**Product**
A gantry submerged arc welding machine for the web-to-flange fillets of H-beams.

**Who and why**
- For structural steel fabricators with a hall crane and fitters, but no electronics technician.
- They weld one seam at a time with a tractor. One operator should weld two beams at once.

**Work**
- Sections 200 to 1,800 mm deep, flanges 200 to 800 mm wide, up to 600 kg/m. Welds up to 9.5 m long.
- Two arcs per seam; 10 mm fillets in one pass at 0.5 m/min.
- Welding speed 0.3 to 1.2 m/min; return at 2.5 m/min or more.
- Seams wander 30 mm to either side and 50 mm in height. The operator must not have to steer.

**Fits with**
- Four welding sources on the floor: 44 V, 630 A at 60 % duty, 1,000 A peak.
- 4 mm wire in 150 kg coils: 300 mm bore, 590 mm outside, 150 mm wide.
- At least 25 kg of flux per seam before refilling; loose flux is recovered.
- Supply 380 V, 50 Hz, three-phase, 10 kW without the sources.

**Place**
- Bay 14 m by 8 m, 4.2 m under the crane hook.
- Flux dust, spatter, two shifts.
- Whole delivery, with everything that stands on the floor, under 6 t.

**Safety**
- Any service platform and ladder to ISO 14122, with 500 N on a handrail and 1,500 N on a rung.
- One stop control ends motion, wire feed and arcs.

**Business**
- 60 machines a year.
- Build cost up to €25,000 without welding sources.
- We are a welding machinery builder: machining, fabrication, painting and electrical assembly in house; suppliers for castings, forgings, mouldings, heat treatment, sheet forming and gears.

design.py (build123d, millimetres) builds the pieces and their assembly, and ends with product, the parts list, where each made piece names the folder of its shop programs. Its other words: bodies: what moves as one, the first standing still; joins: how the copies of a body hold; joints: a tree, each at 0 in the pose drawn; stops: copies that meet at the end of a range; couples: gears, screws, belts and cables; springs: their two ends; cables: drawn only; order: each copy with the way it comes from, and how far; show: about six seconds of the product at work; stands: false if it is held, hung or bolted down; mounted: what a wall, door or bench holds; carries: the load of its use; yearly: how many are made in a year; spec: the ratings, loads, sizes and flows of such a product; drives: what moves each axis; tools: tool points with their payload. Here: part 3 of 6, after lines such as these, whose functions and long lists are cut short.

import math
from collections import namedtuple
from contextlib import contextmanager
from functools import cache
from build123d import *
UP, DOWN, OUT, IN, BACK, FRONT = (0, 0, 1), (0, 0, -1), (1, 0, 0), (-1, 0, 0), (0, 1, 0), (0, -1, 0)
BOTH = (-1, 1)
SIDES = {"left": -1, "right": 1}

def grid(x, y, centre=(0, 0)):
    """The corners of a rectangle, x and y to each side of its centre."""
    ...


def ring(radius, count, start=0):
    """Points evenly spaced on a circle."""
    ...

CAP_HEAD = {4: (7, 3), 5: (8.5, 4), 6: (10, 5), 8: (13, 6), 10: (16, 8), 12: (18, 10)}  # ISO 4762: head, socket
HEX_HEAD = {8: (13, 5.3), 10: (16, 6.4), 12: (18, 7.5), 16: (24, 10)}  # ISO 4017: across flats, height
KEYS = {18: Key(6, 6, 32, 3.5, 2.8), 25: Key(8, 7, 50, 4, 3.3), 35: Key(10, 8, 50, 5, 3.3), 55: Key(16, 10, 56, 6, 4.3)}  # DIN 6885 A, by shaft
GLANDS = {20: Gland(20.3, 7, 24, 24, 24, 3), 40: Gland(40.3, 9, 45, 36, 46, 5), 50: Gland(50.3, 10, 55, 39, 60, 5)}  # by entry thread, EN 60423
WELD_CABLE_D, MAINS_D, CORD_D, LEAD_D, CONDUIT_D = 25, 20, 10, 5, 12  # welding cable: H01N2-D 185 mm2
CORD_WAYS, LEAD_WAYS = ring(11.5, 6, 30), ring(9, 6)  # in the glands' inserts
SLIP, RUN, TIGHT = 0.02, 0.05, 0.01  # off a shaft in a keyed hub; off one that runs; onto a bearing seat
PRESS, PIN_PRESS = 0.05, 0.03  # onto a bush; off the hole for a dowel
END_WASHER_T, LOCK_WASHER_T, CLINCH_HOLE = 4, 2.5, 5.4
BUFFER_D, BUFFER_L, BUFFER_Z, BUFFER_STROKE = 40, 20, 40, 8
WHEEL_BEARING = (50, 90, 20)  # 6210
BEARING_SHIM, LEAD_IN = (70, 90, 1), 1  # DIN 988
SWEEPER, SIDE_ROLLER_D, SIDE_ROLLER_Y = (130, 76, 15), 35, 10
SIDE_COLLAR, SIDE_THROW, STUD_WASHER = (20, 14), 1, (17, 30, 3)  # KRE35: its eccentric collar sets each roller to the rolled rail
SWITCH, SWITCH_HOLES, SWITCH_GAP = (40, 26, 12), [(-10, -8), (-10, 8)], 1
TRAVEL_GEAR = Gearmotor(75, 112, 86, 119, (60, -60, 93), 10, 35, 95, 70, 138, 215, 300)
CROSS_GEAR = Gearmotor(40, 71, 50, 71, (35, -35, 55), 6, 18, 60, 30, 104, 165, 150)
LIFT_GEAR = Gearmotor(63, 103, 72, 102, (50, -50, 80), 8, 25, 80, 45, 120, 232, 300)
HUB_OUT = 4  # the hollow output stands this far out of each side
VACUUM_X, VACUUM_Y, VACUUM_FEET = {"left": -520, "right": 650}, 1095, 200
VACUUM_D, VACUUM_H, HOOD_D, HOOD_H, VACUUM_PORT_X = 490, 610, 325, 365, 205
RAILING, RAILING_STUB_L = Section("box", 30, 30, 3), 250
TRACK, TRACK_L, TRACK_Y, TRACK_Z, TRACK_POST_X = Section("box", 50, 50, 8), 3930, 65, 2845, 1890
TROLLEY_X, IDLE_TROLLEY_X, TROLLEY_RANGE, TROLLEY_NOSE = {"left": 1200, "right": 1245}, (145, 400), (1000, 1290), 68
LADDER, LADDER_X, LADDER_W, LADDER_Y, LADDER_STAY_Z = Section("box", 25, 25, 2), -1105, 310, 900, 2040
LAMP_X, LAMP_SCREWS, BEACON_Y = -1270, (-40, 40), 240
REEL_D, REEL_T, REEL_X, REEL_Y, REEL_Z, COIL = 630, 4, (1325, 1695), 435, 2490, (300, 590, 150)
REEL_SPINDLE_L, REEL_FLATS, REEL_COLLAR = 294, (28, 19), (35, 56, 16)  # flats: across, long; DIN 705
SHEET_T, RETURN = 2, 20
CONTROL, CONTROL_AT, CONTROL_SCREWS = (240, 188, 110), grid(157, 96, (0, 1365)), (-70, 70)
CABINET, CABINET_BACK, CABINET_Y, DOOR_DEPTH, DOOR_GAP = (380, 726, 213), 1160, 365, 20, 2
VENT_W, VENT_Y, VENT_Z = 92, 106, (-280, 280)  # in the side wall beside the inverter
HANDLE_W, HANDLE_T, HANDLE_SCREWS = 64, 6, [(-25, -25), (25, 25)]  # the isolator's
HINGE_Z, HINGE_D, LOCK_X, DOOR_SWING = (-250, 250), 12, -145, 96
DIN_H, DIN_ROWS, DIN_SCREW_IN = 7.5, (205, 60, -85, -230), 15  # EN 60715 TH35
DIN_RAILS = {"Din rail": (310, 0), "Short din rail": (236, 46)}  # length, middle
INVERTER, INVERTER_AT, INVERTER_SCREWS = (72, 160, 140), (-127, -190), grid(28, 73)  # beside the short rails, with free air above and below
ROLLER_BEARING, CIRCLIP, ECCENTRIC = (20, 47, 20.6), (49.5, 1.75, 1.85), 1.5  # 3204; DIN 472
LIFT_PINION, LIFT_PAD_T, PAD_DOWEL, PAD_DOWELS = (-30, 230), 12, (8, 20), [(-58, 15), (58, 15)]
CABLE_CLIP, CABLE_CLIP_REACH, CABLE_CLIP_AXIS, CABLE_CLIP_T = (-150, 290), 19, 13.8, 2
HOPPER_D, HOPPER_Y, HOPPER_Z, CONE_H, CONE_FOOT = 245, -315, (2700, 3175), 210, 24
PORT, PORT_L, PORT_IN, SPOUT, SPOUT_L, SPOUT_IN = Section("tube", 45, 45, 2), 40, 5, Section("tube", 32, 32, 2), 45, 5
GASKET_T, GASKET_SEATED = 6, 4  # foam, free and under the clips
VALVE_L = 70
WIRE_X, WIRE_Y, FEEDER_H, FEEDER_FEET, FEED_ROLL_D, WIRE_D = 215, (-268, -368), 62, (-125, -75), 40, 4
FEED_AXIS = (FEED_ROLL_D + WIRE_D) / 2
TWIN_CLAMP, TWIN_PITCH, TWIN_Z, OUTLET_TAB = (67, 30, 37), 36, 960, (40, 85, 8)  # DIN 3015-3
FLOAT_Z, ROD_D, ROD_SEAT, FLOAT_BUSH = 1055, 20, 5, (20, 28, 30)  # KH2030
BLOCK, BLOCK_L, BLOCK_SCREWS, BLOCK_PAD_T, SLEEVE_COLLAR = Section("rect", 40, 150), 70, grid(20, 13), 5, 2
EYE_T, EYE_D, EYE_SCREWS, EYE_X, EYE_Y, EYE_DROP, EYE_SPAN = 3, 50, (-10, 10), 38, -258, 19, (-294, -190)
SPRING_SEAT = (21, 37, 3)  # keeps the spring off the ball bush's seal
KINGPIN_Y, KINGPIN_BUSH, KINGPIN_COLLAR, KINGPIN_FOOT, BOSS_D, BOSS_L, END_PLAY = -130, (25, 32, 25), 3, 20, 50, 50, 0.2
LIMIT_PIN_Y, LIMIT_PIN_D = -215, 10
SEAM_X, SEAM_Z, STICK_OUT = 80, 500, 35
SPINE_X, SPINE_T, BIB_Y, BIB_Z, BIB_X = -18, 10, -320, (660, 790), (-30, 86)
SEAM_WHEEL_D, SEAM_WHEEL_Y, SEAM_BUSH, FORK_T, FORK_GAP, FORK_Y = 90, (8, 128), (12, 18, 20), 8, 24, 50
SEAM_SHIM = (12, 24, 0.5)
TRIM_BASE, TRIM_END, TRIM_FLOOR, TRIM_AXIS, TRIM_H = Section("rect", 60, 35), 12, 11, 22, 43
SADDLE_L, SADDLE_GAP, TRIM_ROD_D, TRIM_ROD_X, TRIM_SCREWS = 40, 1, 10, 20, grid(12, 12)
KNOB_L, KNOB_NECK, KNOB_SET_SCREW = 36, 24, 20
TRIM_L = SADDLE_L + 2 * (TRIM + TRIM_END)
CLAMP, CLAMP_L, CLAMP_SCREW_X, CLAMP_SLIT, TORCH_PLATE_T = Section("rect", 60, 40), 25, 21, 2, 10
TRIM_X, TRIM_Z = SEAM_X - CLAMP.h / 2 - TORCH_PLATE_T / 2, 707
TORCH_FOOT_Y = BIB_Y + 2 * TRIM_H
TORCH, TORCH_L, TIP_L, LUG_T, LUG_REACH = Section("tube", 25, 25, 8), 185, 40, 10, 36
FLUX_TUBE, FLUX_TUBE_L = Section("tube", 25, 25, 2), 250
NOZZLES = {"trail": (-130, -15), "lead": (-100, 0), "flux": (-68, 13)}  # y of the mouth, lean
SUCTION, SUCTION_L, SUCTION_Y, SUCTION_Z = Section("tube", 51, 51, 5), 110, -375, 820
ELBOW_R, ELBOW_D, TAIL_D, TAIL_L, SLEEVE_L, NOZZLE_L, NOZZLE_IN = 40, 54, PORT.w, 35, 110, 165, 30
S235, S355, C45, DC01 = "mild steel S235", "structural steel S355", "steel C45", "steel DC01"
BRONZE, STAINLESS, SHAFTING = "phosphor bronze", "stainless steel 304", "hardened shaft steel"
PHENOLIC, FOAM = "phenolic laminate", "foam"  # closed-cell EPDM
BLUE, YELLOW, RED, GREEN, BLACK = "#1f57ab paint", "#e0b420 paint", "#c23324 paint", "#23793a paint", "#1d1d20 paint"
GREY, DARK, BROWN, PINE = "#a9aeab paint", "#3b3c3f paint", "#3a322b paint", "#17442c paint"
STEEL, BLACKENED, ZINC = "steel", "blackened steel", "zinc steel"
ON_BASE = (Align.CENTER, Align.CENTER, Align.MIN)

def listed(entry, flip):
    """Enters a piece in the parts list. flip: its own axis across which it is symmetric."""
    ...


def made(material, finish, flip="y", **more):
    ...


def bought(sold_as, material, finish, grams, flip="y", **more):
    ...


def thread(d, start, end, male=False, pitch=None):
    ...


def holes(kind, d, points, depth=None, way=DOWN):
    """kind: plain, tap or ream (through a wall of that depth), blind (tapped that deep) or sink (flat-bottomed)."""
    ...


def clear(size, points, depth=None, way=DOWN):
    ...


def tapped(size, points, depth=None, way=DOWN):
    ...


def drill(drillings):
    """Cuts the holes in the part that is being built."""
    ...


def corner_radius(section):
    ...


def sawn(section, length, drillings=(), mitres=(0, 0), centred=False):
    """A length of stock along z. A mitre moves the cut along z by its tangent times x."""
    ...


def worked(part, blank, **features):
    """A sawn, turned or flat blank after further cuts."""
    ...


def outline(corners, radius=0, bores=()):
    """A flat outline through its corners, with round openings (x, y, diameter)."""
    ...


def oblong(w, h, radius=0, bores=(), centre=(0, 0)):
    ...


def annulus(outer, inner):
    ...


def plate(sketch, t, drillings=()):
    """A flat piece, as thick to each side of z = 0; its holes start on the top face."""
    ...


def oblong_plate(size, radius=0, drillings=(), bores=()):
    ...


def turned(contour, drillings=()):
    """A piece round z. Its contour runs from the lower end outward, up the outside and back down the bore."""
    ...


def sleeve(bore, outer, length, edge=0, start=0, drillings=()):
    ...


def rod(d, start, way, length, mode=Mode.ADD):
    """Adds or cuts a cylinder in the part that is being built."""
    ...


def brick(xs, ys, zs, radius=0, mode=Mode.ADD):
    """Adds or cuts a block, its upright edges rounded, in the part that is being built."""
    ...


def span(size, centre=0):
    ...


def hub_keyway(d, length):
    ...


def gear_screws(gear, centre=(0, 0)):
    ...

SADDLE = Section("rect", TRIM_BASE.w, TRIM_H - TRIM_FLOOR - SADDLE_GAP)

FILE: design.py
@made(BRONZE, "bronze", "x")
def make_trim_saddle():
    axis = TRIM_AXIS - TRIM_H + SADDLE.h / 2
    seats = holes("ream", TRIM_ROD_D + RUN, [(s * TRIM_ROD_X, axis, SADDLE_L / 2) for s in BOTH], SADDLE_L)
    seats += tapped(10, [(0, axis, SADDLE_L / 2)], SADDLE_L) + holes("blind", 6, [(x, SADDLE.h / 2, z) for x, z in TRIM_SCREWS], 12, FRONT)
    return sawn(SADDLE, SADDLE_L, seats, centred=True)


@made("aluminium 6061-T6", "black anodised aluminium")
def make_trim_knob():
    seats = tapped(10, [(0, 0, 0)], KNOB_L, UP) + tapped(5, [(13, 0, KNOB_SET_SCREW)], 9, IN)
    return turned([(0, 0), (13, 0, 0.5), (13, KNOB_NECK), (20, KNOB_NECK, 1), (20, KNOB_L, 1), (0, KNOB_L)], seats)


def nozzle_frame(name):
    """The mouth of a torch or flux tube, its way up, and the way across it along the seam."""
    y, lean = NOZZLES[name]
    sin, cos = math.sin(math.radians(lean)), math.cos(math.radians(lean))
    return Vector(SEAM_X, y, SEAM_Z + STICK_OUT), Vector(0, sin, cos), Vector(0, cos, -sin)


def clamp_centre(name):
    mouth, up, _ = nozzle_frame(name)
    return mouth + up * ((TRIM_Z - mouth.Z) / up.Z)


def clamp_screws(name):
    return [clamp_centre(name) + nozzle_frame(name)[2] * (s * CLAMP_SCREW_X) for s in BOTH]


@made(S235, YELLOW, "z")
def make_torch_foot():
    return oblong_plate((50, 44, TORCH_PLATE_T), 4, clear(6, TRIM_SCREWS))


@made(S235, YELLOW, "z")
def make_torch_arm():
    root, length = TORCH_FOOT_Y + TORCH_PLATE_T, 228
    seats = [(p.Y - root, p.Z - TRIM_Z) for name in NOZZLES for p in clamp_screws(name)]
    return plate(oblong(length, 30, 2, centre=(length / 2, 0)), TORCH_PLATE_T, tapped(6, seats))


@made(PHENOLIC, "#4a2c1c plastic")
def make_torch_clamp():
    seats = holes("ream", TORCH.w, [(0, 0, CLAMP_L / 2)], CLAMP_L) + clear(6, [(s * CLAMP_SCREW_X, CLAMP.h / 2, 0) for s in BOTH], CLAMP.h, FRONT)
    blank = sawn(CLAMP, CLAMP_L, seats, centred=True)
    with BuildPart() as clamp:
        add(blank)
        brick((0, CLAMP.w), span(CLAMP_SLIT), span(CLAMP_L), mode=Mode.SUBTRACT)
    return worked(clamp.part, blank)


@made("copper", "copper")
def make_contact_tube():
    return sawn(TORCH, TORCH_L, holes("blind", 12, [(0, 0, 0)], 18, UP) + holes("blind", 12, [(0, 0, TORCH_L)], 18))


@made("copper", "copper")
def make_torch_flag():
    return plate(oblong(72, 38, 10, centre=(17, 0)), LUG_T, holes("ream", TORCH.w + RUN, [(0, 0)]) + tapped(10, [(LUG_REACH, 0)]))


@made("copper", "copper")
def make_flux_tube():
    return sawn(FLUX_TUBE, FLUX_TUBE_L)


@made(S235, YELLOW, "z")
def make_suction_bracket():
    root = BIB_Y - SPINE_T - SUCTION_Y
    with BuildSketch() as cradle:
        add(outline([(-18, -10), (-18, -42), (root, -85), (root, BIB_Z[1] - SUCTION_Z - 4), (32, -10)], 0, [(0, 0, SUCTION.w + 0.1)]))
        fillet(cradle.vertices(), 2)
    return plate(cradle.sketch, SPINE_T)


@made(S235, BLACK)
def make_suction_pipe():
    return sawn(SUCTION, SUCTION_L)


@made(STAINLESS, "stainless steel")
def make_suction_nozzle():
    neck, mouth, wall, flare = TAIL_D / 2, 26, 3, NOZZLE_L - NOZZLE_IN
    return turned([(mouth - wall, 0), (mouth, 0), (neck, flare), (neck, NOZZLE_L, 1), (neck - wall, NOZZLE_L), (neck - wall, flare)])


# ================================================================ standard parts
def hexagon(across_flats):
    with BuildSketch() as sketch:
        RegularPolygon(across_flats / 2, 6, major_radius=False)
    return sketch.sketch


def screw_shank(d, length):
    return turned([(0, -length), (d / 2, -length, 0.5), (d / 2, 0), (0, 0)])


@cache
def make_cap_screw(d, length):
    head, socket = CAP_HEAD[d]
    with BuildPart() as screw:
        add(turned([(0, -length), (d / 2, -length, 0.5), (d / 2, 0), (head / 2, 0), (head / 2, d, d / 10), (0, d)]))
        extrude(Plane.XY.offset(d) * hexagon(socket), -0.55 * d, mode=Mode.SUBTRACT)
    return screw.part


@cache
def make_hex_bolt(d, length):
    with BuildPart() as bolt:
        add(screw_shank(d, length))
        extrude(hexagon(HEX_HEAD[d][0]), HEX_HEAD[d][1])
    return bolt.part


@cache
def make_set_screw(d, length):
    with BuildPart() as screw:
        add(screw_shank(d, length))
        extrude(hexagon(d / 2), -0.6 * d, mode=Mode.SUBTRACT)
    return screw.part


@cache
def make_key(shaft):
    with BuildPart() as key:
        with BuildSketch():
            SlotOverall(KEYS[shaft].length, KEYS[shaft].w)
        extrude(amount=KEYS[shaft].h)
    return key.part


def nut(d, across_flats, height):
    with BuildPart() as body:
        extrude(hexagon(across_flats), height)
        rod(d, (0, 0, 0), UP, height, Mode.SUBTRACT)
    return body.part


def standard(sold_as):
    return listed({"bought": sold_as}, "y")


@standard("ISO4032 M8")
def make_nut_m8():
    return nut(8, 13, 6.8)


@standard("ISO7040 M10")
def make_lock_nut():
    with BuildPart() as body:
        add([nut(10, 16, 8.4), turned([(5, 8.4), (7.5, 8.4), (7.5, 11.4, 1), (5, 11.4)])])
    return body.part


@standard("CLINCH M4")
def make_clinch_nut():
    return turned([(2, -0.9), (CLINCH_HOLE / 2, -0.9), (CLINCH_HOLE / 2, 0), (3.95, 0), (3.95, 2), (2, 2)])


@standard("ISO4035 M16x1.5")
def make_stud_nut():
    return nut(16, 24, 8)


ROLLER_WASHER_T, WASHER_T = 6, 2


@bought("heavy washer DIN 7349, 13 x 30 x 6", "steel", ZINC, 27)
def make_roller_washer():
    return sleeve(13, 30, ROLLER_WASHER_T)


@bought("wide washer ISO 7093, 8.4 x 24 x 2", "steel", ZINC, 6)
def make_insulator_washer():
    return sleeve(8.4, 24, WASHER_T)


@bought("plain washer ISO 7089, 21 x 37 x 3", "steel", ZINC, 17)
def make_seat_washer():
    return sleeve(*SPRING_SEAT)


@bought("plain washer ISO 7089, 17 x 30 x 3", "steel", ZINC, 11)
def make_stud_washer():
    return sleeve(*STUD_WASHER)


@bought("shim rings DIN 988, 70 x 90, stacked to suit, about 1 thick", "steel", STEEL, 20)
def make_bearing_shim():
    return sleeve(BEARING_SHIM[0], BEARING_SHIM[1] - 0.2, BEARING_SHIM[2])


@bought("shim washer 12 x 24, chosen to suit, about 0.5 thick", "spring steel", STEEL, 1.3)
def make_seam_wheel_shim():
    return sleeve(SEAM_SHIM[0] + 0.1, *SEAM_SHIM[1:])


@bought("set collar DIN 705 A, 35 x 56 x 16", "steel", ZINC, 180, threads=[thread(8, (REEL_COLLAR[1] / 2, 0, 0), (REEL_COLLAR[0] / 2, 0, 0))])
def make_spindle_collar():
    return sleeve(*REEL_COLLAR, 0.5, -REEL_COLLAR[2] / 2, tapped(8, [(REEL_COLLAR[1] / 2, 0, 0)], 12, IN))

@bought("slit clamp collar 20 x 40 x 15 with clamping lever M6", "steel", BLACKENED, 140, "z")
def make_float_lock():
    """Clamped on the rod just over the upper bar, it holds the head up when the seam wheels run off the beam's end."""
    with BuildPart() as collar:
        add(sleeve(ROD_D, 40, 15, 0.5, -7.5))
        rod(11, (6, 15, 0), OUT, 30)
        brick((28, 36), (-28, 15), span(9), 3)
        brick(span(1.5), (0, 21), span(15), mode=Mode.SUBTRACT)
    return collar.part


@bought("insulating sleeve with collar for M8, 8.2 x 10.8 x 29, glass epoxy", "FR4", "#b9b26a plastic", 3)
def make_insulating_sleeve():
    return turned([(4.1, -29), (5.4, -29), (5.4, 0), (8.5, 0), (8.5, SLEEVE_COLLAR), (4.1, SLEEVE_COLLAR)])


@bought("wedge-lock washer pair DIN 25201, M8, 8.7 x 13.5 x 2.5", "steel", ZINC, 1.5)
def make_lock_washer_m8():
    return sleeve(8.7, 13.5, LOCK_WASHER_T)


@bought("wedge-lock washer pair DIN 25201, M10, 10.7 x 16.6 x 2.5", "steel", ZINC, 2.2)
def make_lock_washer_m10():
    return sleeve(10.7, 16.6, LOCK_WASHER_T)


def dowel(d, length):
    return turned([(0, 0), (d / 2, 0, d / 10), (d / 2, length, d / 10), (0, length)])


@standard("ISO2338 6x30")
def make_collar_pin():
    return dowel(6, 30)


@standard("ISO2338 8x20")
def make_pad_dowel():
    return dowel(*PAD_DOWEL)


@standard("ISO2338 10x28")
def make_limit_pin():
    return dowel(LIMIT_PIN_D, 28)


@bought("hardened and ground shaft 10 h6 x 124", "steel", STEEL, 76)
def make_trim_rod():
    return dowel(TRIM_ROD_D, TRIM_L)


@bought("shoulder screw ISO 7379 12 x 40, M10", "steel", BLACKENED, 58, threads=[thread(10, (0, 0, -40), (0, 0, -56), True)])
def make_seam_wheel_pin():
    with BuildPart() as pin:
        add(turned([(0, -56), (5, -56, 0.6), (5, -40), (6 - RUN / 2, -40), (6 - RUN / 2, 0), (9, 0), (9, 9, 1), (0, 9)]))
        extrude(Plane.XY.offset(9) * hexagon(6), -5, mode=Mode.SUBTRACT)
    return pin.part


def bearing_ring(size, outer):
    """One ring of a sealed ball bearing, about its middle; balls and seals count with the outer ring."""
    bore, rim, half = size[0] / 2, size[1] / 2, size[2] / 2
    parting, lip = bore + 0.32 * (rim - bore), rim - 0.25 * (rim - bore)
    if not outer:
        return turned([(bore, -half, 1), (parting, -half), (parting, half), (bore, half, 1)])
    side = [(parting + 0.05, half - 0.6), (lip, half - 0.6), (lip, half), (rim, half, 1)]
    return turned([(r, -z, *edge) for r, z, *edge in side] + side[::-1])


@bought("ball bearing 6210-2RS, 50 x 90 x 20", "bearing steel", STEEL, 150)
def make_wheel_bearing_inner():
    return bearing_ring(WHEEL_BEARING, False)


@bought("ball bearing 6210-2RS, 50 x 90 x 20", "bearing steel", STEEL, 310)
def make_wheel_bearing_outer():
    return bearing_ring(WHEEL_BEARING, True)


@bought("double-row ball bearing 3204-2RS, 20 x 47 x 20.6", "bearing steel", STEEL, 50)
def make_roller_bearing_inner():
    return bearing_ring(ROLLER_BEARING, False)


@bought("double-row ball bearing 3204-2RS, 20 x 47 x 20.6", "bearing steel", STEEL, 110)
def make_roller_bearing_outer():
    return bearing_ring(ROLLER_BEARING, True)


@bought("bore circlip DIN 472 47 x 1.75, groove 49.5 x 1.85", "spring steel", BLACKENED, 6.5)
def make_roller_circlip():
    with BuildPart() as clip:
        with BuildSketch():
            Circle(CIRCLIP[0] / 2)
            with Locations((0, -0.9)):
                Circle(21.2, mode=Mode.SUBTRACT)
            with Locations((-6.5, -20.3), (6.5, -20.3)):
                Circle(3.2)
                Circle(1.25, mode=Mode.SUBTRACT)
            Rectangle(7.3, CIRCLIP[0], align=(Align.CENTER, Align.MAX), mode=Mode.SUBTRACT)
        extrude(amount=CIRCLIP[1])
    return clip.part


SINTERED = "sintered bronze SINT-A50, oil-soaked"


def pressed_bush(size, play=0):
    """Sold oversize, for a seat of H7."""
    bore, outer, length = size
    return sleeve(bore + play, outer + PRESS, length, edge=0.5)


@bought("compact linear ball bush KH2030-PP, 20 x 28 x 30, sealed, 1020 N", "bearing steel", STEEL, 33)
def make_float_bush():
    return pressed_bush(FLOAT_BUSH, play=RUN)  # the balls, which take up the play, aren't drawn


@bought("sintered bronze bush 25 x 32 x 25", SINTERED, "bronze", 52)
def make_kingpin_bush():
    return pressed_bush(KINGPIN_BUSH)


@bought("sintered bronze bush 12 x 18 x 20", SINTERED, "bronze", 19)
def make_seam_wheel_bush():
    return pressed_bush(SEAM_BUSH)


@bought("eccentric cam follower bearing KRE35-PP", "bearing steel", STEEL, 90, threads=[thread(16, (0, 0, 15.5), (0, 0, 32.5), True, 1.5)])
def make_side_roller_stud():
    with BuildPart() as stud:
        add(turned([(0, -20.5), (13, -20.5), (13, -19.2), (10, -19.2), (10, -1), (13, -1), (13, 0), (8, 0), (8, 32.5, 1), (0, 32.5)]))
        rod(SIDE_COLLAR[0] - SLIP, (0, SIDE_THROW, 0), UP, SIDE_COLLAR[1])
        extrude(Plane.XY.offset(32.5) * hexagon(8), -6, mode=Mode.SUBTRACT)
    return stud.part


@bought("eccentric cam follower bearing KRE35-PP", "bearing steel", STEEL, 80)
def make_side_roller():
    return sleeve(20.1, SIDE_ROLLER_D, 18, 0.6, -19.1)


def tube_plug(section):
    """Its head covers the sawn end, and four ribs grip the bore."""
    bore, corner = span(section.w - 2 * section.wall), corner_radius(section)
    neck = span(section.w - 2 * section.wall - 2.4)
    with BuildPart() as plug:
        brick(span(section.w), span(section.h), (0, 4), corner)
        fillet(plug.edges().group_by(Axis.Z)[-1], 1.6)
        brick(neck, neck, (-13, 0))
        for k in range(1, 5):
            brick(bore, bore, (-3 * k, 1 - 3 * k), corner - section.wall)
    return plug.part


@bought("ribbed tube end plug for tube 30 x 30 x 3", "polyethylene", "#e0b420 plastic", 5)
def make_handrail_plug():
    return tube_plug(RAILING)


@bought("ribbed tube end plug for tube 25 x 25 x 2", "polyethylene", "black plastic", 4)
def make_stile_plug():
    return tube_plug(LADDER)


@bought("rubber buffer 40 x 20, stud M8 x 16", "rubber", "black rubber", 55, threads=[thread(8, (0, 0, 0), (0, 0, -16), True)])
def make_buffer():
    return turned([(0, -16), (4, -16), (4, 0), (BUFFER_D / 2, 0), (BUFFER_D / 2, BUFFER_L, 2), (0, BUFFER_L)])


# ================================================================ gearmotors: output along z, worm and motor along +x
def worm_radius(gear):
    return round(0.16 * gear.centres)


def motor_face(gear):
    return gear.half + gear.stage


def terminal_box(gear):
    """The middle of the terminal box's top."""
    return motor_face(gear) + 0.5 * gear.motor_d, gear.centres + 0.72 * gear.motor_d


def reducer_housing(gear):
    side, worm = gear.width / 2, (-gear.half, gear.centres, 0)
    with BuildPart() as housing:
        for s in BOTH:
            brick(span(2 * gear.half), (-gear.half, gear.top), span(8, s * (side - 4)), 12)
        Cylinder(gear.half - 4, gear.width)
        Cylinder((gear.spigot - RUN) / 2, gear.width + 6)
        rod(0.72 * gear.width, worm, OUT, 2 * gear.half + 8)
        rod(0.8 * gear.motor_d, (gear.half + 8, gear.centres, 0), OUT, gear.stage - 8)
        for x, y in gear_screws(gear):
            rod(2.2 * gear.screw, (x, y, -side), UP, gear.width)
        drill(clear(gear.screw, [(x, y, side) for x, y in gear_screws(gear)], gear.width))
        Cylinder(gear.centres - worm_radius(gear) + 4, 0.4 * gear.width + 0.2, mode=Mode.SUBTRACT)
        Cylinder(gear.bore / 2 + 7.05, 2 * gear.width, mode=Mode.SUBTRACT)
        rod(2 * worm_radius(gear) + 0.1, (8 - gear.half, gear.centres, 0), OUT, 3 * gear.half + gear.stage, Mode.SUBTRACT)
    return housing.part


def reducer_output(gear):
    """The hollow shaft with its worm wheel; the teeth aren't drawn."""
    length = gear.width + 2 * HUB_OUT
    with BuildPart() as output:
        Cylinder(gear.centres - worm_radius(gear) - 0.5, 0.4 * gear.width)
        Cylinder(gear.bore / 2 + 1, length, mode=Mode.SUBTRACT)
        add(sleeve(gear.bore, gear.bore + 14, length, 1, -length / 2))
        hub_keyway(gear.bore, length)
    return output.part


def motor_stator(gear, tail=0):
    """Finned frame, terminal box and fan cowl; tail is the room for a brake under the cowl."""
    d, start, y = gear.motor_d, motor_face(gear), gear.centres
    end, cowl = start + gear.motor_l, 0.4 * d + tail
    with BuildPart() as motor:
        with BuildSketch(Plane((start + 14, y, 0), x_dir=BACK, z_dir=OUT)):
            Circle(0.43 * d)
            with PolarLocations(0.45 * d, 20):
                Rectangle(0.09 * d, 3)
        extrude(amount=gear.motor_l - cowl - 14)
        rod(0.82 * d, (start, y, 0), OUT, 14)
        rod(d, (end, y, 0), IN, cowl)
        fillet(motor.edges().group_by(Axis.X)[-1], 0.1 * d)
        box_x, box_top = terminal_box(gear)
        brick(span(0.6 * d, box_x), (y + 0.3 * d, box_top), span(0.6 * d), 4)
        rod(2 * worm_radius(gear) + 0.1, (start, y, 0), OUT, gear.motor_l - 8, Mode.SUBTRACT)
        rod(0.5 * d + 1, (start + 20, y, 0), OUT, gear.motor_l - cowl - 32, Mode.SUBTRACT)
        rod(0.88 * d, (end - 4, y, 0), IN, cowl - 8, Mode.SUBTRACT)
        with BuildSketch(Plane((end, y, 0), x_dir=BACK, z_dir=OUT)):
            with PolarLocations(0.25 * d, 12):
                Rectangle(0.22 * d, 6)
        extrude(amount=-5, mode=Mode.SUBTRACT)
    return motor.part


def motor_rotor(gear, tail=0):
    """Worm, rotor and fan in line; the first gear stage between them isn't drawn."""
    d, start, y = gear.motor_d, motor_face(gear), gear.centres
    fan = start + gear.motor_l - 10
    with BuildPart() as rotor:
        rod(2 * worm_radius(gear), (fan, y, 0), IN, fan + gear.half - 8.1)
        rod(0.5 * d, (start + 20.1, y, 0), OUT, gear.motor_l - 0.4 * d - tail - 32.2)
        with BuildSketch(Plane((fan, y, 0), x_dir=BACK, z_dir=OUT)):
            with PolarLocations(0.19 * d, 6):
                Rectangle(0.36 * d, 3)
        extrude(amount=-0.16 * d)
    return rotor.part


TRAVEL_UNIT = "worm gearbox size 75, 300 to 1, with IEC 71 motor 0.55 kW 1380 rpm 380 V 1.6 A"
CROSS_UNIT = "worm gearbox size 40, 150 to 1, with IEC 56 motor 0.12 kW 1350 rpm 380 V 0.5 A"
LIFT_UNIT = "worm gearbox size 63, 300 to 1, with IEC 63 brake motor 0.25 kW 1350 rpm 380 V 0.9 A, spring brake 4 N m 24 V"
BRAKE_L = 40


@bought(TRAVEL_UNIT, "aluminium", BLUE, 9500, "z")
def make_travel_reducer():
    return reducer_housing(TRAVEL_GEAR)


@bought(TRAVEL_UNIT, "bronze", "bronze", 3400)
def make_travel_worm_wheel():
    return reducer_output(TRAVEL_GEAR)


@bought(TRAVEL_UNIT, "aluminium", BLUE, 5400, "z")
def make_travel_motor():
    return motor_stator(TRAVEL_GEAR)


@bought(TRAVEL_UNIT, "steel", STEEL, 3000, "z")
def make_travel_rotor():
    return motor_rotor(TRAVEL_GEAR)


@bought(CROSS_UNIT, "aluminium", GREY, 2200, "z")
def make_cross_reducer():
    return reducer_housing(CROSS_GEAR)


@bought(CROSS_UNIT, "bronze", "bronze", 700)
def make_cross_worm_wheel():
    return reducer_output(CROSS_GEAR)


@bought(CROSS_UNIT, "aluminium", GREY, 2500, "z")
def make_cross_motor():
    return motor_stator(CROSS_GEAR)


@bought(CROSS_UNIT, "steel", STEEL, 1200, "z")
def make_cross_rotor():
    return motor_rotor(CROSS_GEAR)


@bought(LIFT_UNIT, "aluminium", GREY, 5600, "z")
def make_lift_reducer():
    return reducer_housing(LIFT_GEAR)


@bought(LIFT_UNIT, "bronze", "bronze", 2100)
def make_lift_worm_wheel():
    return reducer_output(LIFT_GEAR)


@bought(LIFT_UNIT, "aluminium", GREY, 3600, "z")
def make_lift_motor():
    return motor_stator(LIFT_GEAR, BRAKE_L)


@bought(LIFT_UNIT, "steel", STEEL, 2000, "z")
def make_lift_rotor():
    return motor_rotor(LIFT_GEAR, BRAKE_L)


@bought(LIFT_UNIT, "steel", BLACKENED, 1100, "z")
def make_lift_brake():
    gear = LIFT_GEAR
    shield = (motor_face(gear) + gear.motor_l - 0.4 * gear.motor_d - BRAKE_L + 4, gear.centres, 0)
    with BuildPart() as brake:
        rod(87, shield, OUT, BRAKE_L - 4)
        rod(2 * worm_radius(gear) + 0.2, shield, OUT, BRAKE_L, Mode.SUBTRACT)
    return brake.part


# ================================================================ welding and flux units
FEEDER_UNIT = "submerged arc feeder unit for electrodes of 3.2 to 5, motor 110 V DC 120 W, worm gearbox 100 to 1"
FEEDER_INLET, FEEDER_OUTLET = 265, -150


@bought(FEEDER_UNIT, "aluminium", "#b9c2c4 paint", 5200, threads=[thread(8, (x, 0, -FEEDER_H), (x, 0, 16 - FEEDER_H)) for x in FEEDER_FEET])
def make_feeder_motor():
    """The wire runs down z; the motor lies along -x."""
    with BuildPart() as motor:
        barrel = [(0, -185), (34, -185, 5), (34, -160), (38, -160), (38, -150), (35, -150), (35, -100), (42, -100), (42, -92),
                  (36, -92), (36, -82), (46, -82, 4), (46, -24, 4), (0, -24)]
        add(Plane((0, FEED_AXIS, 0), x_dir=BACK, z_dir=OUT) * turned(barrel))
        brick((FEEDER_FEET[0] - 15, FEEDER_FEET[1] + 15), (-16, 34), (-FEEDER_H, -22), 5)
        drill(tapped(8, [(x, 0, -FEEDER_H) for x in FEEDER_FEET], 16, UP))
        rod(16.1, (-24, FEED_AXIS, 0), IN, 46, Mode.SUBTRACT)
        rod(60, (-40, FEED_AXIS, 0), IN, 16.2, Mode.SUBTRACT)
    return motor.part


@bought(FEEDER_UNIT, "steel", BLACK, 1900)
def make_feeder_head():
    with BuildPart() as head:
        brick((-24, -12), (-44, 48), (-62, 66))
        for z in (-62, 46):
            brick((-12, 14), span(36), (z, z + 20), 3)
        rod(FEED_ROLL_D, (-12, -FEED_AXIS, 0), OUT, 20)  # pressure roll
        rod(10, (-18, -34, 66), UP, 14)
        rod(26, (-18, -34, 80), UP, 16)  # its adjuster
        rod(16.1, (-24, FEED_AXIS, 0), OUT, 12, Mode.SUBTRACT)
        for z in (-62, 46):
            rod(6, (0, 0, z), UP, 20, Mode.SUBTRACT)
    return head.part


@bought(FEEDER_UNIT, "steel", ZINC, 1400)
def make_wire_straightener():
    with BuildPart() as straightener:
        rod(34, (0, 0, 66), UP, 44)
        brick((-22, -10), span(56), (104, 226))
        brick((-22, 14), span(32), (216, 234), 3)
        rod(16, (0, 0, 234), UP, FEEDER_INLET - 234)
        for y, z in ((16, 132), (-16, 162), (16, 192)):
            rod(27, (-10, y, z), OUT, 18)
            rod(10, (8, y, z), OUT, 5)
        rod(10, (-16, -28, 162), FRONT, 6)
        rod(34, (-16, -34, 162), FRONT, 12)
        for z, length in ((66, 44), (216, FEEDER_INLET)):
            rod(6, (0, 0, z), UP, length, Mode.SUBTRACT)
    return straightener.part


@bought(FEEDER_UNIT, "steel", ZINC, 300)
def make_wire_outlet():
    return turned([(3, FEEDER_OUTLET), (8, FEEDER_OUTLET), (8, -130), (12, -130), (12, -110), (9, -110), (9, -80), (14, -80), (14, -62), (3, -62)])


@bought(FEEDER_UNIT, "steel", STEEL, 450)
def make_feed_roll():
    r = FEED_ROLL_D / 2
    return turned([(0, -68), (8, -68), (8, -56.1), (28, -56.1), (28, -40.1), (8, -40.1), (8, -8), (r, -8), (r, -2), (r - 1.5, 0), (r, 2), (r, 8),
                   (12, 8), (12, 20, 2), (0, 20)])


@bought("contact tip for 4 mm wire, CuCrZr, M12", "copper", "copper", 70, threads=[thread(12, (0, 0, TIP_L), (0, 0, TIP_L + 14), True)])
def make_contact_tip():
    return turned([(2.1, 0), (5, 0), (10, 20), (10, TIP_L), (6, TIP_L), (6, TIP_L + 14, 1), (2.1, TIP_L + 14)])


CONNECTOR_L, CABLE_LUG_T, CABLE_LUG_MOUTH = 22, 5, (26, 0, 45)


@bought("push-in connector for 12 mm conduit, M12", "brass", "nickel", 30, threads=[thread(12, (0, 0, 0), (0, 0, -14), True)])
def make_conduit_connector():
    with BuildPart() as connector:
        add(turned([(0, -14), (6, -14, 1), (6, 0), (8, 0), (8, CONNECTOR_L, 1), (0, CONNECTOR_L)]))
        extrude(hexagon(17), 8)
        rod(6, (0, 0, CONNECTOR_L), DOWN, 2 * CONNECTOR_L, Mode.SUBTRACT)
    return connector.part


@bought("angled copper cable lug 185 mm2, M10", "copper", "tin", 85)
def make_cable_lug():
    with BuildPart() as lug:
        brick((-14, 28), span(28), (0, CABLE_LUG_T), 6)
        rod(24, CABLE_LUG_MOUTH, DOWN, CABLE_LUG_MOUTH[2])
        rod(10.5, (0, 0, 0), UP, CABLE_LUG_T, Mode.SUBTRACT)
    return lug.part


VALVE_UNIT = "flux plug valve DN25, clamp socket 32, hose tail 25"
VALVE_SOCKET, VALVE_AXIS = 20, -22


@bought(VALVE_UNIT, "aluminium", "aluminium", 190)
def make_flux_valve():
    with BuildPart() as body:
        add(turned([(10, -VALVE_L), (12.5, -VALVE_L), (12.5, -44), (21, -44, 2), (21, VALVE_SOCKET, 1), (SPOUT.w / 2, VALVE_SOCKET), (SPOUT.w / 2, 0), (10, 0)]))
        rod(36, (0, -24, VALVE_AXIS), BACK, 48)
        rod(26.1, (0, -24, VALVE_AXIS), BACK, 48, Mode.SUBTRACT)
        for x, z in ((8, -15), (-15, 8)):  # the lever stops on these
            rod(6, (x, -20, VALVE_AXIS + z), FRONT, 14)
    return body.part


@bought(VALVE_UNIT, "steel", ZINC, 160)
def make_flux_valve_plug():
    with BuildPart() as plug:
        rod(26, (0, -25, VALVE_AXIS), BACK, 50)
        rod(30, (0, 24.1, VALVE_AXIS), BACK, 2)
        rod(27.5, (0, -24.1, VALVE_AXIS), FRONT, 4)
        brick(span(10), (-33, -28), (VALVE_AXIS - 55, VALVE_AXIS + 5))
        rod(20, (0, 0, 0), DOWN, VALVE_L, Mode.SUBTRACT)
    return plug.part


@bought("steel weld elbow 90 degrees, 54 mm, with hose tail 45", "mild steel S235", "#cfd2cf paint", 420)
def make_suction_elbow():
    """Its weld end looks along -x at the origin, its tail down."""
    bore = TAIL_D - 5
    with BuildPart() as elbow:
        revolve(Plane.YZ * annulus(ELBOW_D, bore), Axis((0, 0, -ELBOW_R), BACK), 90)
        extrude(Plane((ELBOW_R, 0, -ELBOW_R)) * annulus(TAIL_D, bore), -TAIL_L)
    return elbow.part


CLIP_W, CLIP_Z = 12, (10, SLEEVE_L - 24)


@bought("corrugated suction hose, bore 45, 110 long", "rubber", "black rubber", 90)
def make_nozzle_hose():
    ribs = [point for z in range(26, 80, 9) for point in ((25, z), (27.5, z + 2), (27.5, z + 5), (25, z + 7))]
    return turned([(TAIL_D / 2, 0), (25, 0), *ribs, (25, SLEEVE_L), (TAIL_D / 2, SLEEVE_L)])


@bought("worm-drive hose clip 40 to 60", "stainless steel", "stainless steel", 25)
def make_hose_clip():
    with BuildPart() as clip:
        extrude(annulus(52, 50), CLIP_W)
        rod(9, (-11, 30, CLIP_W / 2), OUT, 22)
    return clip.part


def hose_cuff(bore):
    """The end of a hose, pushed over a spigot that ends at z = 0, and its clip."""
    with BuildPart() as cuff:
        extrude(annulus(bore + 5, bore), -CLIP_W - 8)
        extrude(Plane.XY.offset(-4) * annulus(bore + 7, bore), -CLIP_W)
        rod(9, (bore / 2 + 7, -11, -4 - CLIP_W / 2), BACK, 22)
    return cuff.part


@bought("hose cuff, bore 45, with worm-drive clip", "PVC", "#9a9da0 plastic", 35)
def make_suction_cuff():
    return hose_cuff(PORT.w)


@bought("hose cuff, bore 32, with worm-drive clip", "PVC", "#d5dad6 plastic", 28)
def make_spout_cuff():
    return hose_cuff(SPOUT.w)


@bought("hose cuff, bore 25, with worm-drive clip", "PVC", "#d5dad6 plastic", 24)
def make_flux_cuff():
    return hose_cuff(FLUX_TUBE.w)


@bought("flanged duckbill trickle valve for a 28 mm bore", "rubber", "black rubber", 12)
def make_trickle_valve():
    """The air lock under the hopper. Suction, 4 kPa at most, shuts its lips; the flux standing in the hose, 6 kPa, opens them into the vented level box."""
    r, wall, neck, lips = SPOUT.w / 2 - SPOUT.wall + 0.1, 1.2, -SPOUT_L - 3, -SPOUT_L - 35
    with BuildPart() as valve:
        add(turned([(0, neck), (r, neck), (r, 0), (SPOUT.w / 2, 0), (SPOUT.w / 2, 2), (0, 2)]))
        for inset, mode in ((0, Mode.ADD), (wall, Mode.SUBTRACT)):
            with BuildSketch(Plane.XY.offset(neck)):
                Circle(r - inset)
            with BuildSketch(Plane.XY.offset(lips)):
                Ellipse(r - inset, wall + 0.3 - inset)
            loft(mode=mode)
        rod(2 * (r - wall), (0, 0, neck), UP, 2 * SPOUT_L, Mode.SUBTRACT)
    return valve.part


LATCH_UNIT = "weld-on drum toggle clip 60 x 20"


@bought(LATCH_UNIT, "mild steel", YELLOW, 20)
def make_lid_clip_base():
    """Drawn about the hopper's axis, with z = 0 at the shell's rim."""
    with BuildPart() as base:
        brick((HOPPER_D / 2 - 2, HOPPER_D / 2 + 9), span(20), (-68, -34))
        Cylinder(HOPPER_D / 2, 200, mode=Mode.SUBTRACT)
    return base.part


@bought(LATCH_UNIT, "spring steel", YELLOW, 25)
def make_lid_clip():
    r, top = HOPPER_D / 2, GASKET_SEATED + SHEET_T
    with BuildPart() as clip:
        brick((r + 9, r + 14), span(16), (-80, -30))
        brick((r + 9, r + 11), span(10), (-30, top + 2))
        brick((r - 5, r + 11), span(10), (top, top + 2))
    return clip.part


RELIEF_BORE = 40
VACUUM_UNIT = "flux recovery unit, 50 kg, blower 3 kW 380 V 6.3 A, with filter and vacuum relief set to 4 kPa"


@bought(VACUUM_UNIT, "mild steel", GREEN, 26000)
def make_recovery_drum():
    r = VACUUM_D / 2
    with BuildPart() as drum:
        add(turned([(0, 0), (r, 0), (r, 330), (r + 6, 336), (r, 342), (r, VACUUM_H - 60), (r + 8, VACUUM_H - 60, 3),
                    (r + 8, VACUUM_H - 35, 3), (r, VACUUM_H - 35), (r, VACUUM_H, 12), (0, VACUUM_H)]))
        with BuildSketch():
            with PolarLocations(r + 15, 4, 45):
                RectangleRounded(90, 50, 12)
        extrude(amount=6)
        rod(PORT.w, (VACUUM_PORT_X, 0, VACUUM_H), UP, 50)
        rod(VACUUM_D - 6, (0, 0, 6), UP, VACUUM_H - 22, Mode.SUBTRACT)
        rod(PORT.w - 2 * PORT.wall, (VACUUM_PORT_X, 0, VACUUM_H + 50), DOWN, 80, Mode.SUBTRACT)
        rod(80, (0, 0, VACUUM_H), DOWN, 30, Mode.SUBTRACT)
        rod(RELIEF_BORE, (0, VACUUM_PORT_X, VACUUM_H), DOWN, 30, Mode.SUBTRACT)
        drill(clear(8, [(x, y, 6) for x, y in grid(VACUUM_FEET, VACUUM_FEET)], 6))
    return drum.part


@bought(VACUUM_UNIT, "mild steel", GREEN, 7000)
def make_recovery_hood():
    r = HOOD_D / 2
    with BuildPart() as hood:
        Cylinder(r, HOOD_H, align=ON_BASE)
        fillet(hood.edges().group_by(Axis.Z)[-1], 70)
        rod(HOOD_D + 24, (0, 0, 0), UP, 25)
        rod(HOOD_D + 10, (0, 0, 200), UP, 14)
        add(Pos(-r - 15, -30) * turned([(0, 0), (48, 0), (48, 160), (40, 188), (22, 205), (0, 210)]))  # silencer
        for x, y in ring(r + 6, 3, -90):
            rod(20, (x, y, 170), UP, 75)  # catches
        rod(HOOD_D - 8, (0, 0, 0), UP, HOOD_H - 60, Mode.SUBTRACT)
    return hood.part


@bought(VACUUM_UNIT, "aluminium", "aluminium", 27000)
def make_recovery_blower():
    return turned([(0, 0), (145, 0, 20), (145, 90, 20), (88, 90), (88, 285, 15), (0, 285)])


@bought(VACUUM_UNIT, "aluminium", "aluminium", 400)
def make_recovery_relief():
    return turned([(RELIEF_BORE / 2, 0), (24, 0), (24, 30), (28, 30), (28, 95, 5), (0, 95), (0, 30), (RELIEF_BORE / 2, 30)])


@bought(VACUUM_UNIT, "polyester", "white plastic", 1500)
def make_recovery_filter():
    return turned([(0, -300), (130, -300), (130, 0), (110, 0), (110, -290), (0, -290)])


@bought("coil of copper-coated welding wire 4 mm, 150 kg", "steel", "copper", 150000, prop=True)
def make_wire_coil():
    bore, rim, width = COIL[0] / 2, COIL[1] / 2, COIL[2]
    turns = [point for z in range(0, width, 30) for point in ((rim - 2, z), (rim, z + 15))]
    return turned([(bore, 0), *turns, (rim - 2, width), (bore, width)])


def sack(rows):
    """Rows of height, width, depth and shift to the side."""
    with BuildPart() as bag:
        for z, w, depth, x in rows:
            with BuildSketch(Plane((x, 0, z))):
                RectangleRounded(w, depth, 0.3 * min(w, depth))
        loft()
    return bag.part


@bought("sack of welding flux, 25 kg", "flux in a woven sack", "white plastic", 25000, prop=True)
def make_flux_sack():
    return sack([(0, 290, 480, 0), (30, 345, 535, 0), (60, 355, 545, 0), (95, 325, 515, 0), (125, 210, 400, 0)])


@bought("opened sack of welding flux, 20 kg", "flux in a woven sack", "white plastic", 20000, prop=True)
def make_opened_flux_sack():
    return sack([(0, 290, 460, 0), (80, 315, 490, 0), (160, 280, 460, 5), (240, 170, 400, 10), (330, 30, 300, 0)])


TROLLEY_UNIT = "festoon trolley for 50 mm square track, with cable saddle"
TROLLEY_BOLTS = [(-52, 42), (52, 42), *[(x, -45) for x in (-68, -34, 0, 34, 68)]]
SADDLE_Z, TROLLEY_PLAY = -135, 0.5


@bought(TROLLEY_UNIT, "mild steel", PINE, 1900)
def make_trolley():
    half = [(30, SADDLE_Z - 10), (70, -110), (24, -70), (84, -62), (84, -22), (TROLLEY_NOSE, -6), (TROLLEY_NOSE, 58)]
    cheek = outline(half + [(-x, z) for x, z in half[::-1]], 6, [(x, z, 8) for x, z in TROLLEY_BOLTS])
    with BuildPart() as trolley:
        for s in BOTH:
            extrude(Plane.XZ.offset(s * 30) * cheek, 2, both=True)
            brick(span(120), span(4, s * (TRACK.w / 2 + TROLLEY_PLAY + 2)), span(20))  # guide pad
        brick(span(56), span(56), (SADDLE_Z - 8, SADDLE_Z))
    return trolley.part


@bought(TROLLEY_UNIT, "steel", ZINC, 160)
def make_trolley_wheel():
    side = [(0, 38), (8, 38), (8, 32), (4, 32), (4, 27), (TROLLEY_BOLTS[0][1] - TRACK.h / 2, 27)]
    return turned([(r, -z) for r, z in side] + side[::-1])


@bought(TROLLEY_UNIT, "steel", ZINC, 200)
def make_trolley_keeper():
    """The row of bolts under the track; their spacer keeps the trolley from lifting."""
    with BuildPart() as keeper:
        brick(span(150), span(56), span(12, TROLLEY_BOLTS[-1][1]))
        for s in BOTH:
            brick(span(20, s * 50), span(30), (TROLLEY_BOLTS[-1][1], -TRACK.h / 2 - TROLLEY_PLAY))
        for x, z in TROLLEY_BOLTS[2:]:
            rod(8, (x, -32, z), BACK, 64)
            rod(13, (x, -32, z), FRONT, 6)
    return keeper.part


# ================================================================ electrical units
def flat_switch():
    with BuildPart() as switch:
        brick(span(SWITCH[0]), span(SWITCH[1]), (0, SWITCH[2]), 2)
        drill(clear(4, [(x, y, SWITCH[2]) for x, y in SWITCH_HOLES], SWITCH[2]))
    return switch.part


@bought("inductive limit switch 40 x 26 x 12, 24 V, NC, range 8 mm", "PBT", "#d9d9d2 plastic", 40)
def make_limit_switch():
    return flat_switch()


@bought("inductive limit switch 40 x 26 x 12, sensing downward, 24 V, NC, range 8 mm", "PBT", "#d9d9d2 plastic", 40)
def make_travel_switch():
    return flat_switch()


CONTROL_UNIT = "submerged arc welder control box for a 1000 A source, with feeder drive 110 V 2 A and remote stop and start"
CONTROL_METERS, CONTROL_PLUGS = [(-62, 50), (18, 50)], (0, -62)
CONTROL_KNOBS = [(-88, -10), (-38, -10), *[(x, -56) for x in (-75, -25, 25, 75)], (92, 55)]
CONTROL_PLUG_L = 55


@bought(CONTROL_UNIT, "mild steel", BLACK, 3000, threads=[thread(6, (x, 0, 0), (x, 0, 12)) for x in CONTROL_SCREWS])
def make_welder_control():
    w, h, depth = CONTROL
    with BuildPart() as case:
        brick(span(w), span(h), (0, depth), 5)
        brick(span(w - 12), span(h - 12), (depth - 2, depth), 3, Mode.SUBTRACT)
        brick(span(w - 6), span(h - 6), (14, depth - 5), 3, Mode.SUBTRACT)
        for x, y in CONTROL_METERS:
            brick(span(64, x), span(38, y), (depth - 5, depth), mode=Mode.SUBTRACT)
        drill(holes("plain", 15, [(x, y, depth) for x, y in CONTROL_KNOBS], 5) + tapped(6, [(x, 0, 0) for x in CONTROL_SCREWS], 12, UP))
    return case.part


@bought(CONTROL_UNIT, "FR4", "#b4b8b6 plastic", 600)
def make_welder_control_board():
    """The unit's own board, with the meters, knobs and switches that stand through its face."""
    w, h, depth = CONTROL
    with BuildPart() as board:
        brick(span(w - 20), span(h - 20), (depth - 7, depth - 5))
        for x, y in CONTROL_METERS:
            brick(span(64, x), span(38, y), (depth - 5, depth + 3))
            brick(span(56, x), span(30, y), (depth, depth + 3), mode=Mode.SUBTRACT)
        for x, y in CONTROL_KNOBS:
            rod(15, (x, y, depth - 5), UP, 19)
    return board.part


@bought(CONTROL_UNIT, "glass", "#202626 plastic", 10)
def make_meter_glass():
    with BuildPart() as glass:
        Box(56, 30, 2, align=ON_BASE)
    return glass.part


@bought(CONTROL_UNIT, "aluminium", DARK, 90)
def make_control_plug():
    return turned([(0, 0), (15, 0), (15, 20, 2), (11, 20), (11, 40), (8, CONTROL_PLUG_L), (0, CONTROL_PLUG_L)])


def panel_thread(d):
    return [thread(d, (0, 0, 0), (0, 0, -12), True, 1)]


@bought("panel push button 16 mm, momentary, flush, 3 A 24 V", "stainless steel", "stainless steel", 14, threads=panel_thread(16))
def make_push_button():
    return turned([(0, -28), (6, -28), (6, -20), (8, -20), (8, 0), (9, 0), (9, 2, 0.8), (6, 2), (6, 3.5, 0.5), (0, 3.5)])


@bought("speed potentiometer 10 k with knob, 16 mm bush", "plastic", "black plastic", 25, threads=panel_thread(16))
def make_speed_dial():
    return turned([(0, -30), (7, -30), (7, -20), (8, -20), (8, 0), (14, 0), (14, 3), (10, 4), (9, 18, 1), (0, 18)])


@bought("panel nut M16 x 1", "brass", "nickel", 3, threads=[thread(16, (0, 0, 0), (0, 0, 3), pitch=1)])
def make_button_nut():
    return nut(16, 19, 3)


@bought("emergency stop button 22 mm, 40 mm head, twist release, 2 NC", "pa6", "#d8922a plastic", 56, threads=panel_thread(22))
def make_emergency_stop():
    return turned([(0, -47), (10, -47), (10, -13), (11, -13), (11, 0), (15, 0), (15, 11, 1), (9, 11), (9, 20), (20, 20, 1.5), (20, 39, 7), (0, 39)])


@bought("panel nut M22 x 1", "brass", "nickel", 6, threads=[thread(22, (0, 0, 0), (0, 0, 4), pitch=1)])
def make_panel_nut():
    return nut(22, 27, 4)


@bought("rubber grommet for a 50 mm hole, 50 x 45, 3 mm panel", "rubber", "black rubber", 6)
def make_conduit_grommet():
    r, wall, lip = EYE_D / 2, 2.5, 2.2
    return turned([(r - wall, -EYE_T - lip), (r + wall, -EYE_T - lip), (r + wall, -EYE_T), (r, -EYE_T), (r, 0), (r + wall, 0), (r + wall, lip), (r - wall, lip)])


def gland(size, cable_d, ways=((0, 0),)):
    """Body, seal and dome nut as one, tightened on its cables."""
    _, thread_l, flats, height, *_ = GLANDS[size]
    with BuildPart() as body:
        add(turned([(0, -thread_l), (size / 2, -thread_l, 0.7), (size / 2, 0), (flats / 2 - 1, 0), (flats / 2 - 1, height, flats / 8), (0, height)]))
        for start, length in ((0, 0.24), (0.27, 0.37)):
            extrude(Plane.XY.offset(start * height) * hexagon(flats), length * height)
        drill(holes("plain", cable_d + 0.3, [(x, y, height) for x, y in ways], height + thread_l))
    return body.part


def bought_gland(size, takes, grams):
    entry = thread(size, (0, 0, 0), (0, 0, -GLANDS[size].thread_l), True, 1.5)
    return bought(f"brass cable gland M{size} x 1.5, {takes}, IP68", "brass", "nickel", grams, threads=[entry])


@bought_gland(20, "cable 7 to 13 mm", 47)
def make_cord_gland():
    return gland(20, CORD_D)


@bought_gland(40, "cable 19 to 28 mm", 215)
def make_power_gland():
    return gland(40, WELD_CABLE_D)


@bought_gland(40, "insert for 6 cables of 5 mm", 225)
def make_lead_bundle_gland():
    return gland(40, LEAD_D, LEAD_WAYS)


@bought_gland(50, "insert for 6 cables of 10 mm", 355)
def make_cord_bundle_gland():
    return gland(50, CORD_D, CORD_WAYS)


def bought_gland_nut(size, grams):
    bore = thread(size, (0, 0, 0), (0, 0, GLANDS[size].nut_t), pitch=1.5)
    return bought(f"steel gland locknut M{size} x 1.5", S235, STEEL, grams, threads=[bore])


@bought_gland_nut(20, 4)
def make_gland_nut_m20():
    return nut(20, *GLANDS[20][-2:])


@bought_gland_nut(40, 20)
def make_gland_nut_m40():
    return nut(40, *GLANDS[40][-2:])


@bought_gland_nut(50, 40)
def make_gland_nut_m50():
    return nut(50, *GLANDS[50][-2:])


@bought("rubber-lined pipe clip DIN 3016, 22 x 15, M6", "steel", ZINC, 17)
def make_cable_clip():
    with BuildPart() as clip:
        brick((0, 25), span(15), (0, CABLE_CLIP_T))
        rod(2 * CABLE_CLIP_AXIS - 0.2, (0, -8.7, CABLE_CLIP_AXIS), BACK, 17.4)
        rod(22, (0, -8.7, CABLE_CLIP_AXIS), BACK, 17.4, Mode.SUBTRACT)
        rod(6.4, (CABLE_CLIP_REACH, 0, 0), UP, CABLE_CLIP_T, Mode.SUBTRACT)
    return clip.part


@bought("twin clamp DIN 3015-3, size 3, 2 x 25, with cover plate", "PP", "black plastic", 70)
def make_twin_clamp():
    """Its two halves as one, tightened on the welding cables."""
    w, h, depth = TWIN_CLAMP
    with BuildPart() as clamp:
        brick(span(w), span(h), (0, depth), 2)
        drill(holes("plain", WELD_CABLE_D + 0.3, [(x, h / 2, depth / 2) for x in span(TWIN_PITCH)], h, FRONT))
        rod(8.4, (0, 0, 0), UP, depth, Mode.SUBTRACT)
    return clamp.part


STUD_FLANGE, RING_T, RING_MOUTH = 1, 1.7, (18, 2.75)


@bought("weld stud M6 x 12, ISO 13918 PT, steel 4.8, copper plated", S235, "copper", 2.3, threads=[thread(6, (0, 0, 2), (0, 0, 12), True)])
def make_earth_stud():
    return turned([(0, 0), (3.75, 0), (3.75, STUD_FLANGE), (3, STUD_FLANGE), (3, 12, 0.5), (0, 12)])


@bought("bare ring terminal 6 mm2, M6", "copper", "tin", 2.1)
def make_earth_terminal():
    with BuildPart() as lug:
        brick((-5, 12), span(10), (0, RING_T), 4)
        rod(5.4, (RING_MOUTH[0], 0, RING_MOUTH[1]), IN, 8)
        rod(6.4, (0, 0, 0), UP, RING_T, Mode.SUBTRACT)
    return lug.part


@bought("serrated flange nut M6, class 8, zinc plated, DIN 6923", "steel", ZINC, 3.8, threads=[thread(6, (0, 0, 0), (0, 0, 6))])
def make_earth_nut():
    with BuildPart() as body:
        add([nut(6, 10, 6), sleeve(6, 14.2, 1.1)])
    return body.part


LOCK_UNIT = "quarter-turn cabinet latch 22 mm with key-locking wing knob, cam 35"
LOCK_GRIP = DOOR_DEPTH + DOOR_GAP + SHEET_T


@bought(LOCK_UNIT, "zinc die-cast", "chrome", 30, threads=panel_thread(22))
def make_latch_barrel():
    return turned([(5.05, -LOCK_GRIP + 0.1), (11, -LOCK_GRIP + 0.1), (11, 0), (14, 0), (14, 4, 1), (5.05, 4)])


@bought(LOCK_UNIT, "zinc die-cast", "chrome", 30)
def make_latch_knob():
    with BuildPart() as knob:
        rod(10, (0, 0, -LOCK_GRIP), UP, LOCK_GRIP + 5)
        brick(span(12), span(56), (4.1, 20), 4)
    return knob.part


@bought(LOCK_UNIT, "steel", ZINC, 15)
def make_latch_cam():
    with BuildPart() as cam:
        brick((-35, 9), span(18), (-LOCK_GRIP - 3, -LOCK_GRIP), 4)
    return cam.part

def hinge_half(way):
    """A knuckle on z, with its leaf toward the cabinet (1, with the pin) or toward the door (-1)."""
    r = HINGE_D / 2
    with BuildPart() as half:
        rod(HINGE_D, (0, 0, 0), (0, 0, -way), 30)
        brick((-r, 3 - r), span(15, way * 9.5), span(30, -way * 15))
        rod(7 if way > 0 else 7.1, (0, 0, 0), UP, 22 - way, Mode.ADD if way > 0 else Mode.SUBTRACT)
    return half.part


@bought("weld-on flag hinge 12 x 60", "mild steel S235", DARK, 40)
def make_hinge_pin_half():
    return hinge_half(1)


@bought("weld-on flag hinge 12 x 60", "mild steel S235", DARK, 28)
def make_hinge_door_half():
    return hinge_half(-1)


def top_hat(name):
    length = DIN_RAILS[name][0]
    half = [(13.5, 0), (13.5, DIN_H - 1), (17.5, DIN_H - 1), (17.5, DIN_H), (12.5, DIN_H), (12.5, 1)]
    with BuildPart() as rail:
        extrude(Plane.YZ * outline(half + [(-y, z) for y, z in half[::-1]]), length / 2, both=True)
        drill(clear(4, [(x, 0, 1) for x in span(length - 2 * DIN_SCREW_IN)], 1))
    return rail.part


@bought("top-hat rail TH35 x 7.5, 310 long", "steel", ZINC, 105)
def make_din_rail():
    return top_hat("Din rail")


@bought("top-hat rail TH35 x 7.5, 236 long", "steel", ZINC, 80)
def make_short_din_rail():
    return top_hat("Short din rail")


@bought("snap-in louvre with dust filter 109 x 109, for a 92 x 92 opening", "ABS", "#55595e plastic", 60)
def make_cabinet_vent():
    """Its filter mat isn't drawn"""
    with BuildPart() as louvre:
        brick(span(109), span(109), (0, 4), 4)
        brick(span(VENT_W - 0.2), span(VENT_W - 0.2), (-16, 0), 2)
        brick(span(VENT_W + 1), span(20), (-SHEET_T - 2, -SHEET_T))  # barbs
        brick(span(VENT_W - 3), span(VENT_W - 3), (-16, 1), 1, Mode.SUBTRACT)
        for k in range(-4, 5):
            brick(span(80), span(6, 9 * k), (0, 4), mode=Mode.SUBTRACT)
    return louvre.part


# Switchgear on the top-hat rails: width, height, depth, poles
SWITCHGEAR = {"Isolator": (54, 82, 70, 3), "Breaker": (45, 90, 76, 3), "Contactor": (45, 78, 86, 3), "Reversing starter": (22.5, 99, 114, 3),
              "Power supply": (40, 100, 110, 4), "Safety relay": (22.5, 99, 114, 3), "Relay block": (112, 78, 62, 16), "Terminal row": (294, 102, 58, 54),
              "Contact expander": (22.5, 99, 114, 4)}
SLIDES = [f"{hand} {axis} starter" for hand in SIDES for axis in ("cross", "lift")]
SWITCHGEAR_ROWS = [{"terminals": "Terminal row"},
                   {"travel breaker": "Breaker", "main contactor": "Contactor", "isolator": "Isolator", "control breaker": "Breaker",
                    "supply": "Power supply", "safety relay": "Safety relay", "weld stop": "Contact expander"},
                   {**{f"{hand} blower {device.lower()}": device for hand in SIDES for device in ("Breaker", "Contactor")}, "slide breaker": "Breaker"},
                   {"relays": "Relay block", **{name: "Reversing starter" for name in SLIDES}}]


def rail_device(name):
    """A stepped case that clips over the rail's lips, with a row of terminal screws above and below."""
    w, h, depth, poles = SWITCHGEAR[name]
    with BuildPart() as device:
        brick(span(w), span(h), (-4, 0.7 * depth))
        brick(span(w), span(h / 2), (0.7 * depth, depth))
        brick(span(w), span(35), (-1, 0), mode=Mode.SUBTRACT)
        brick(span(w), span(32), (-4, -1), mode=Mode.SUBTRACT)
        drill(holes("plain", 5 if w > 6 * poles else 3.5, [((k + 0.5) * w / poles - w / 2, s * 0.38 * h, 0.7 * depth) for k in range(poles) for s in BOTH], 6))
    return device.part


@bought("clip-on isolator, 3 poles, 400 V 40 A, with terminal shrouds and 6 mm shaft", "PA66", "#d9d9d2 plastic", 320)
def make_isolator():
    with BuildPart() as isolator:
        add(rail_device("Isolator"))
        brick(span(6), span(6), (SWITCHGEAR["Isolator"][2], CHASSIS_X - DIN_H - DOOR_X - 6))
    return isolator.part


@bought("door-interlocked rotary handle for a 6 mm isolator shaft, padlockable", "PA66", "black plastic", 70)
def make_isolator_handle():
    """The door opens only with the handle at off. Plate, grip and coupling are drawn as one"""
    with BuildPart() as handle:
        brick(span(HANDLE_W), span(HANDLE_W), (0, HANDLE_T), 5)
        rod(52, (0, 0, HANDLE_T), UP, 10)
        brick(span(12), span(50), (HANDLE_T, 34), 4)
        rod(8, (-6, 14, 25), OUT, 12, Mode.SUBTRACT)  # for the padlock
        rod(22, (0, 0, 0), DOWN, 20)
        brick(span(8), span(8), (-20, -3), mode=Mode.SUBTRACT)
        drill(clear(4, [(x, y, HANDLE_T) for x, y in HANDLE_SCREWS], HANDLE_T))
    return handle.part


@bought("clip-on circuit breaker with settable overload trip, 3 poles, 400 V, to 10 A", "PA66", "#d9d9d2 plastic", 290)
def make_breaker():
    return rail_device("Breaker")


@bought("clip-on contactor, 3 poles, 400 V 25 A, coil 24 V", "PA66", "#55595e plastic", 380)
def make_contactor():
    return rail_device("Contactor")


@bought("clip-on hybrid reversing starter with overload trip, 400 V 2.4 A, inputs 24 V", "PA66", "#55595e plastic", 210)
def make_reversing_starter():
    return rail_device("Reversing starter")


@bought("clip-on power supply, 380 V to 24 V 5 A 120 W", "aluminium", "aluminium", 600)
def make_power_supply():
    return rail_device("Power supply")


@bought("clip-on two-channel safety relay, 24 V, manual reset", "PA66", "#e8c818 plastic", 200)
def make_safety_relay():
    return rail_device("Safety relay")


@bought("clip-on contact expander for a safety relay, 4 force-guided contacts, 24 V", "PA66", "#e8c818 plastic", 180)
def make_contact_expander():
    return rail_device("Contact expander")


@bought("clip-on relay module, 16 changeover contacts, 24 V", "PA66", "#2e7d4a plastic", 320)
def make_relay_block():
    return rail_device("Relay block")


@bought("clip-on terminal blocks, 4 shrouded ways of 6 mm2 41 A and 50 triple-deck ways of 2.5 mm2 20 A, with earth terminals", "PA66", "#9a9da0 plastic", 950)
def make_terminal_row():
    return rail_device("Terminal row")


@bought("frequency inverter 380 V 1.5 kW 4.1 A", "PC-ABS", "#2c2f33 plastic", 1700)
def make_inverter():
    w, h, depth = INVERTER
    with BuildPart() as inverter:
        brick(span(w), span(h), (0, 4), 4)
        brick(span(w), span(h - 30), (4, depth - 6), 4)
        brick(span(w - 16), (0, 55), (depth - 6, depth), 3)  # keypad
        for k in range(-3, 4):
            brick(span(5, 9 * k), span(h), (8, 40), mode=Mode.SUBTRACT)  # heat sink
        drill(clear(4, [(x, y, 4) for x, y in INVERTER_SCREWS], 4))
    return inverter.part


@bought("LED floodlight 24 V 20 W with bracket", "aluminium", BLACK, 800)
def make_floodlight():
    with BuildPart() as lamp:
        brick(span(30), span(104), (-4, 0), 4)
        brick(span(24), span(12), (-50, -4))
        brick(span(175), span(40), (-160, -50), 6)
        brick(span(140), (-20, -16), (-142, -68), mode=Mode.SUBTRACT)
        drill(clear(6, [(0, y, 0) for y in LAMP_SCREWS], 4))
    return lamp.part


@bought("LED floodlight 24 V 20 W with bracket", "glass", "#8d918c plastic", 80)
def make_floodlight_glass():
    with BuildPart() as glass:
        brick(span(140), (-19, -16), (-142, -68))
    return glass.part
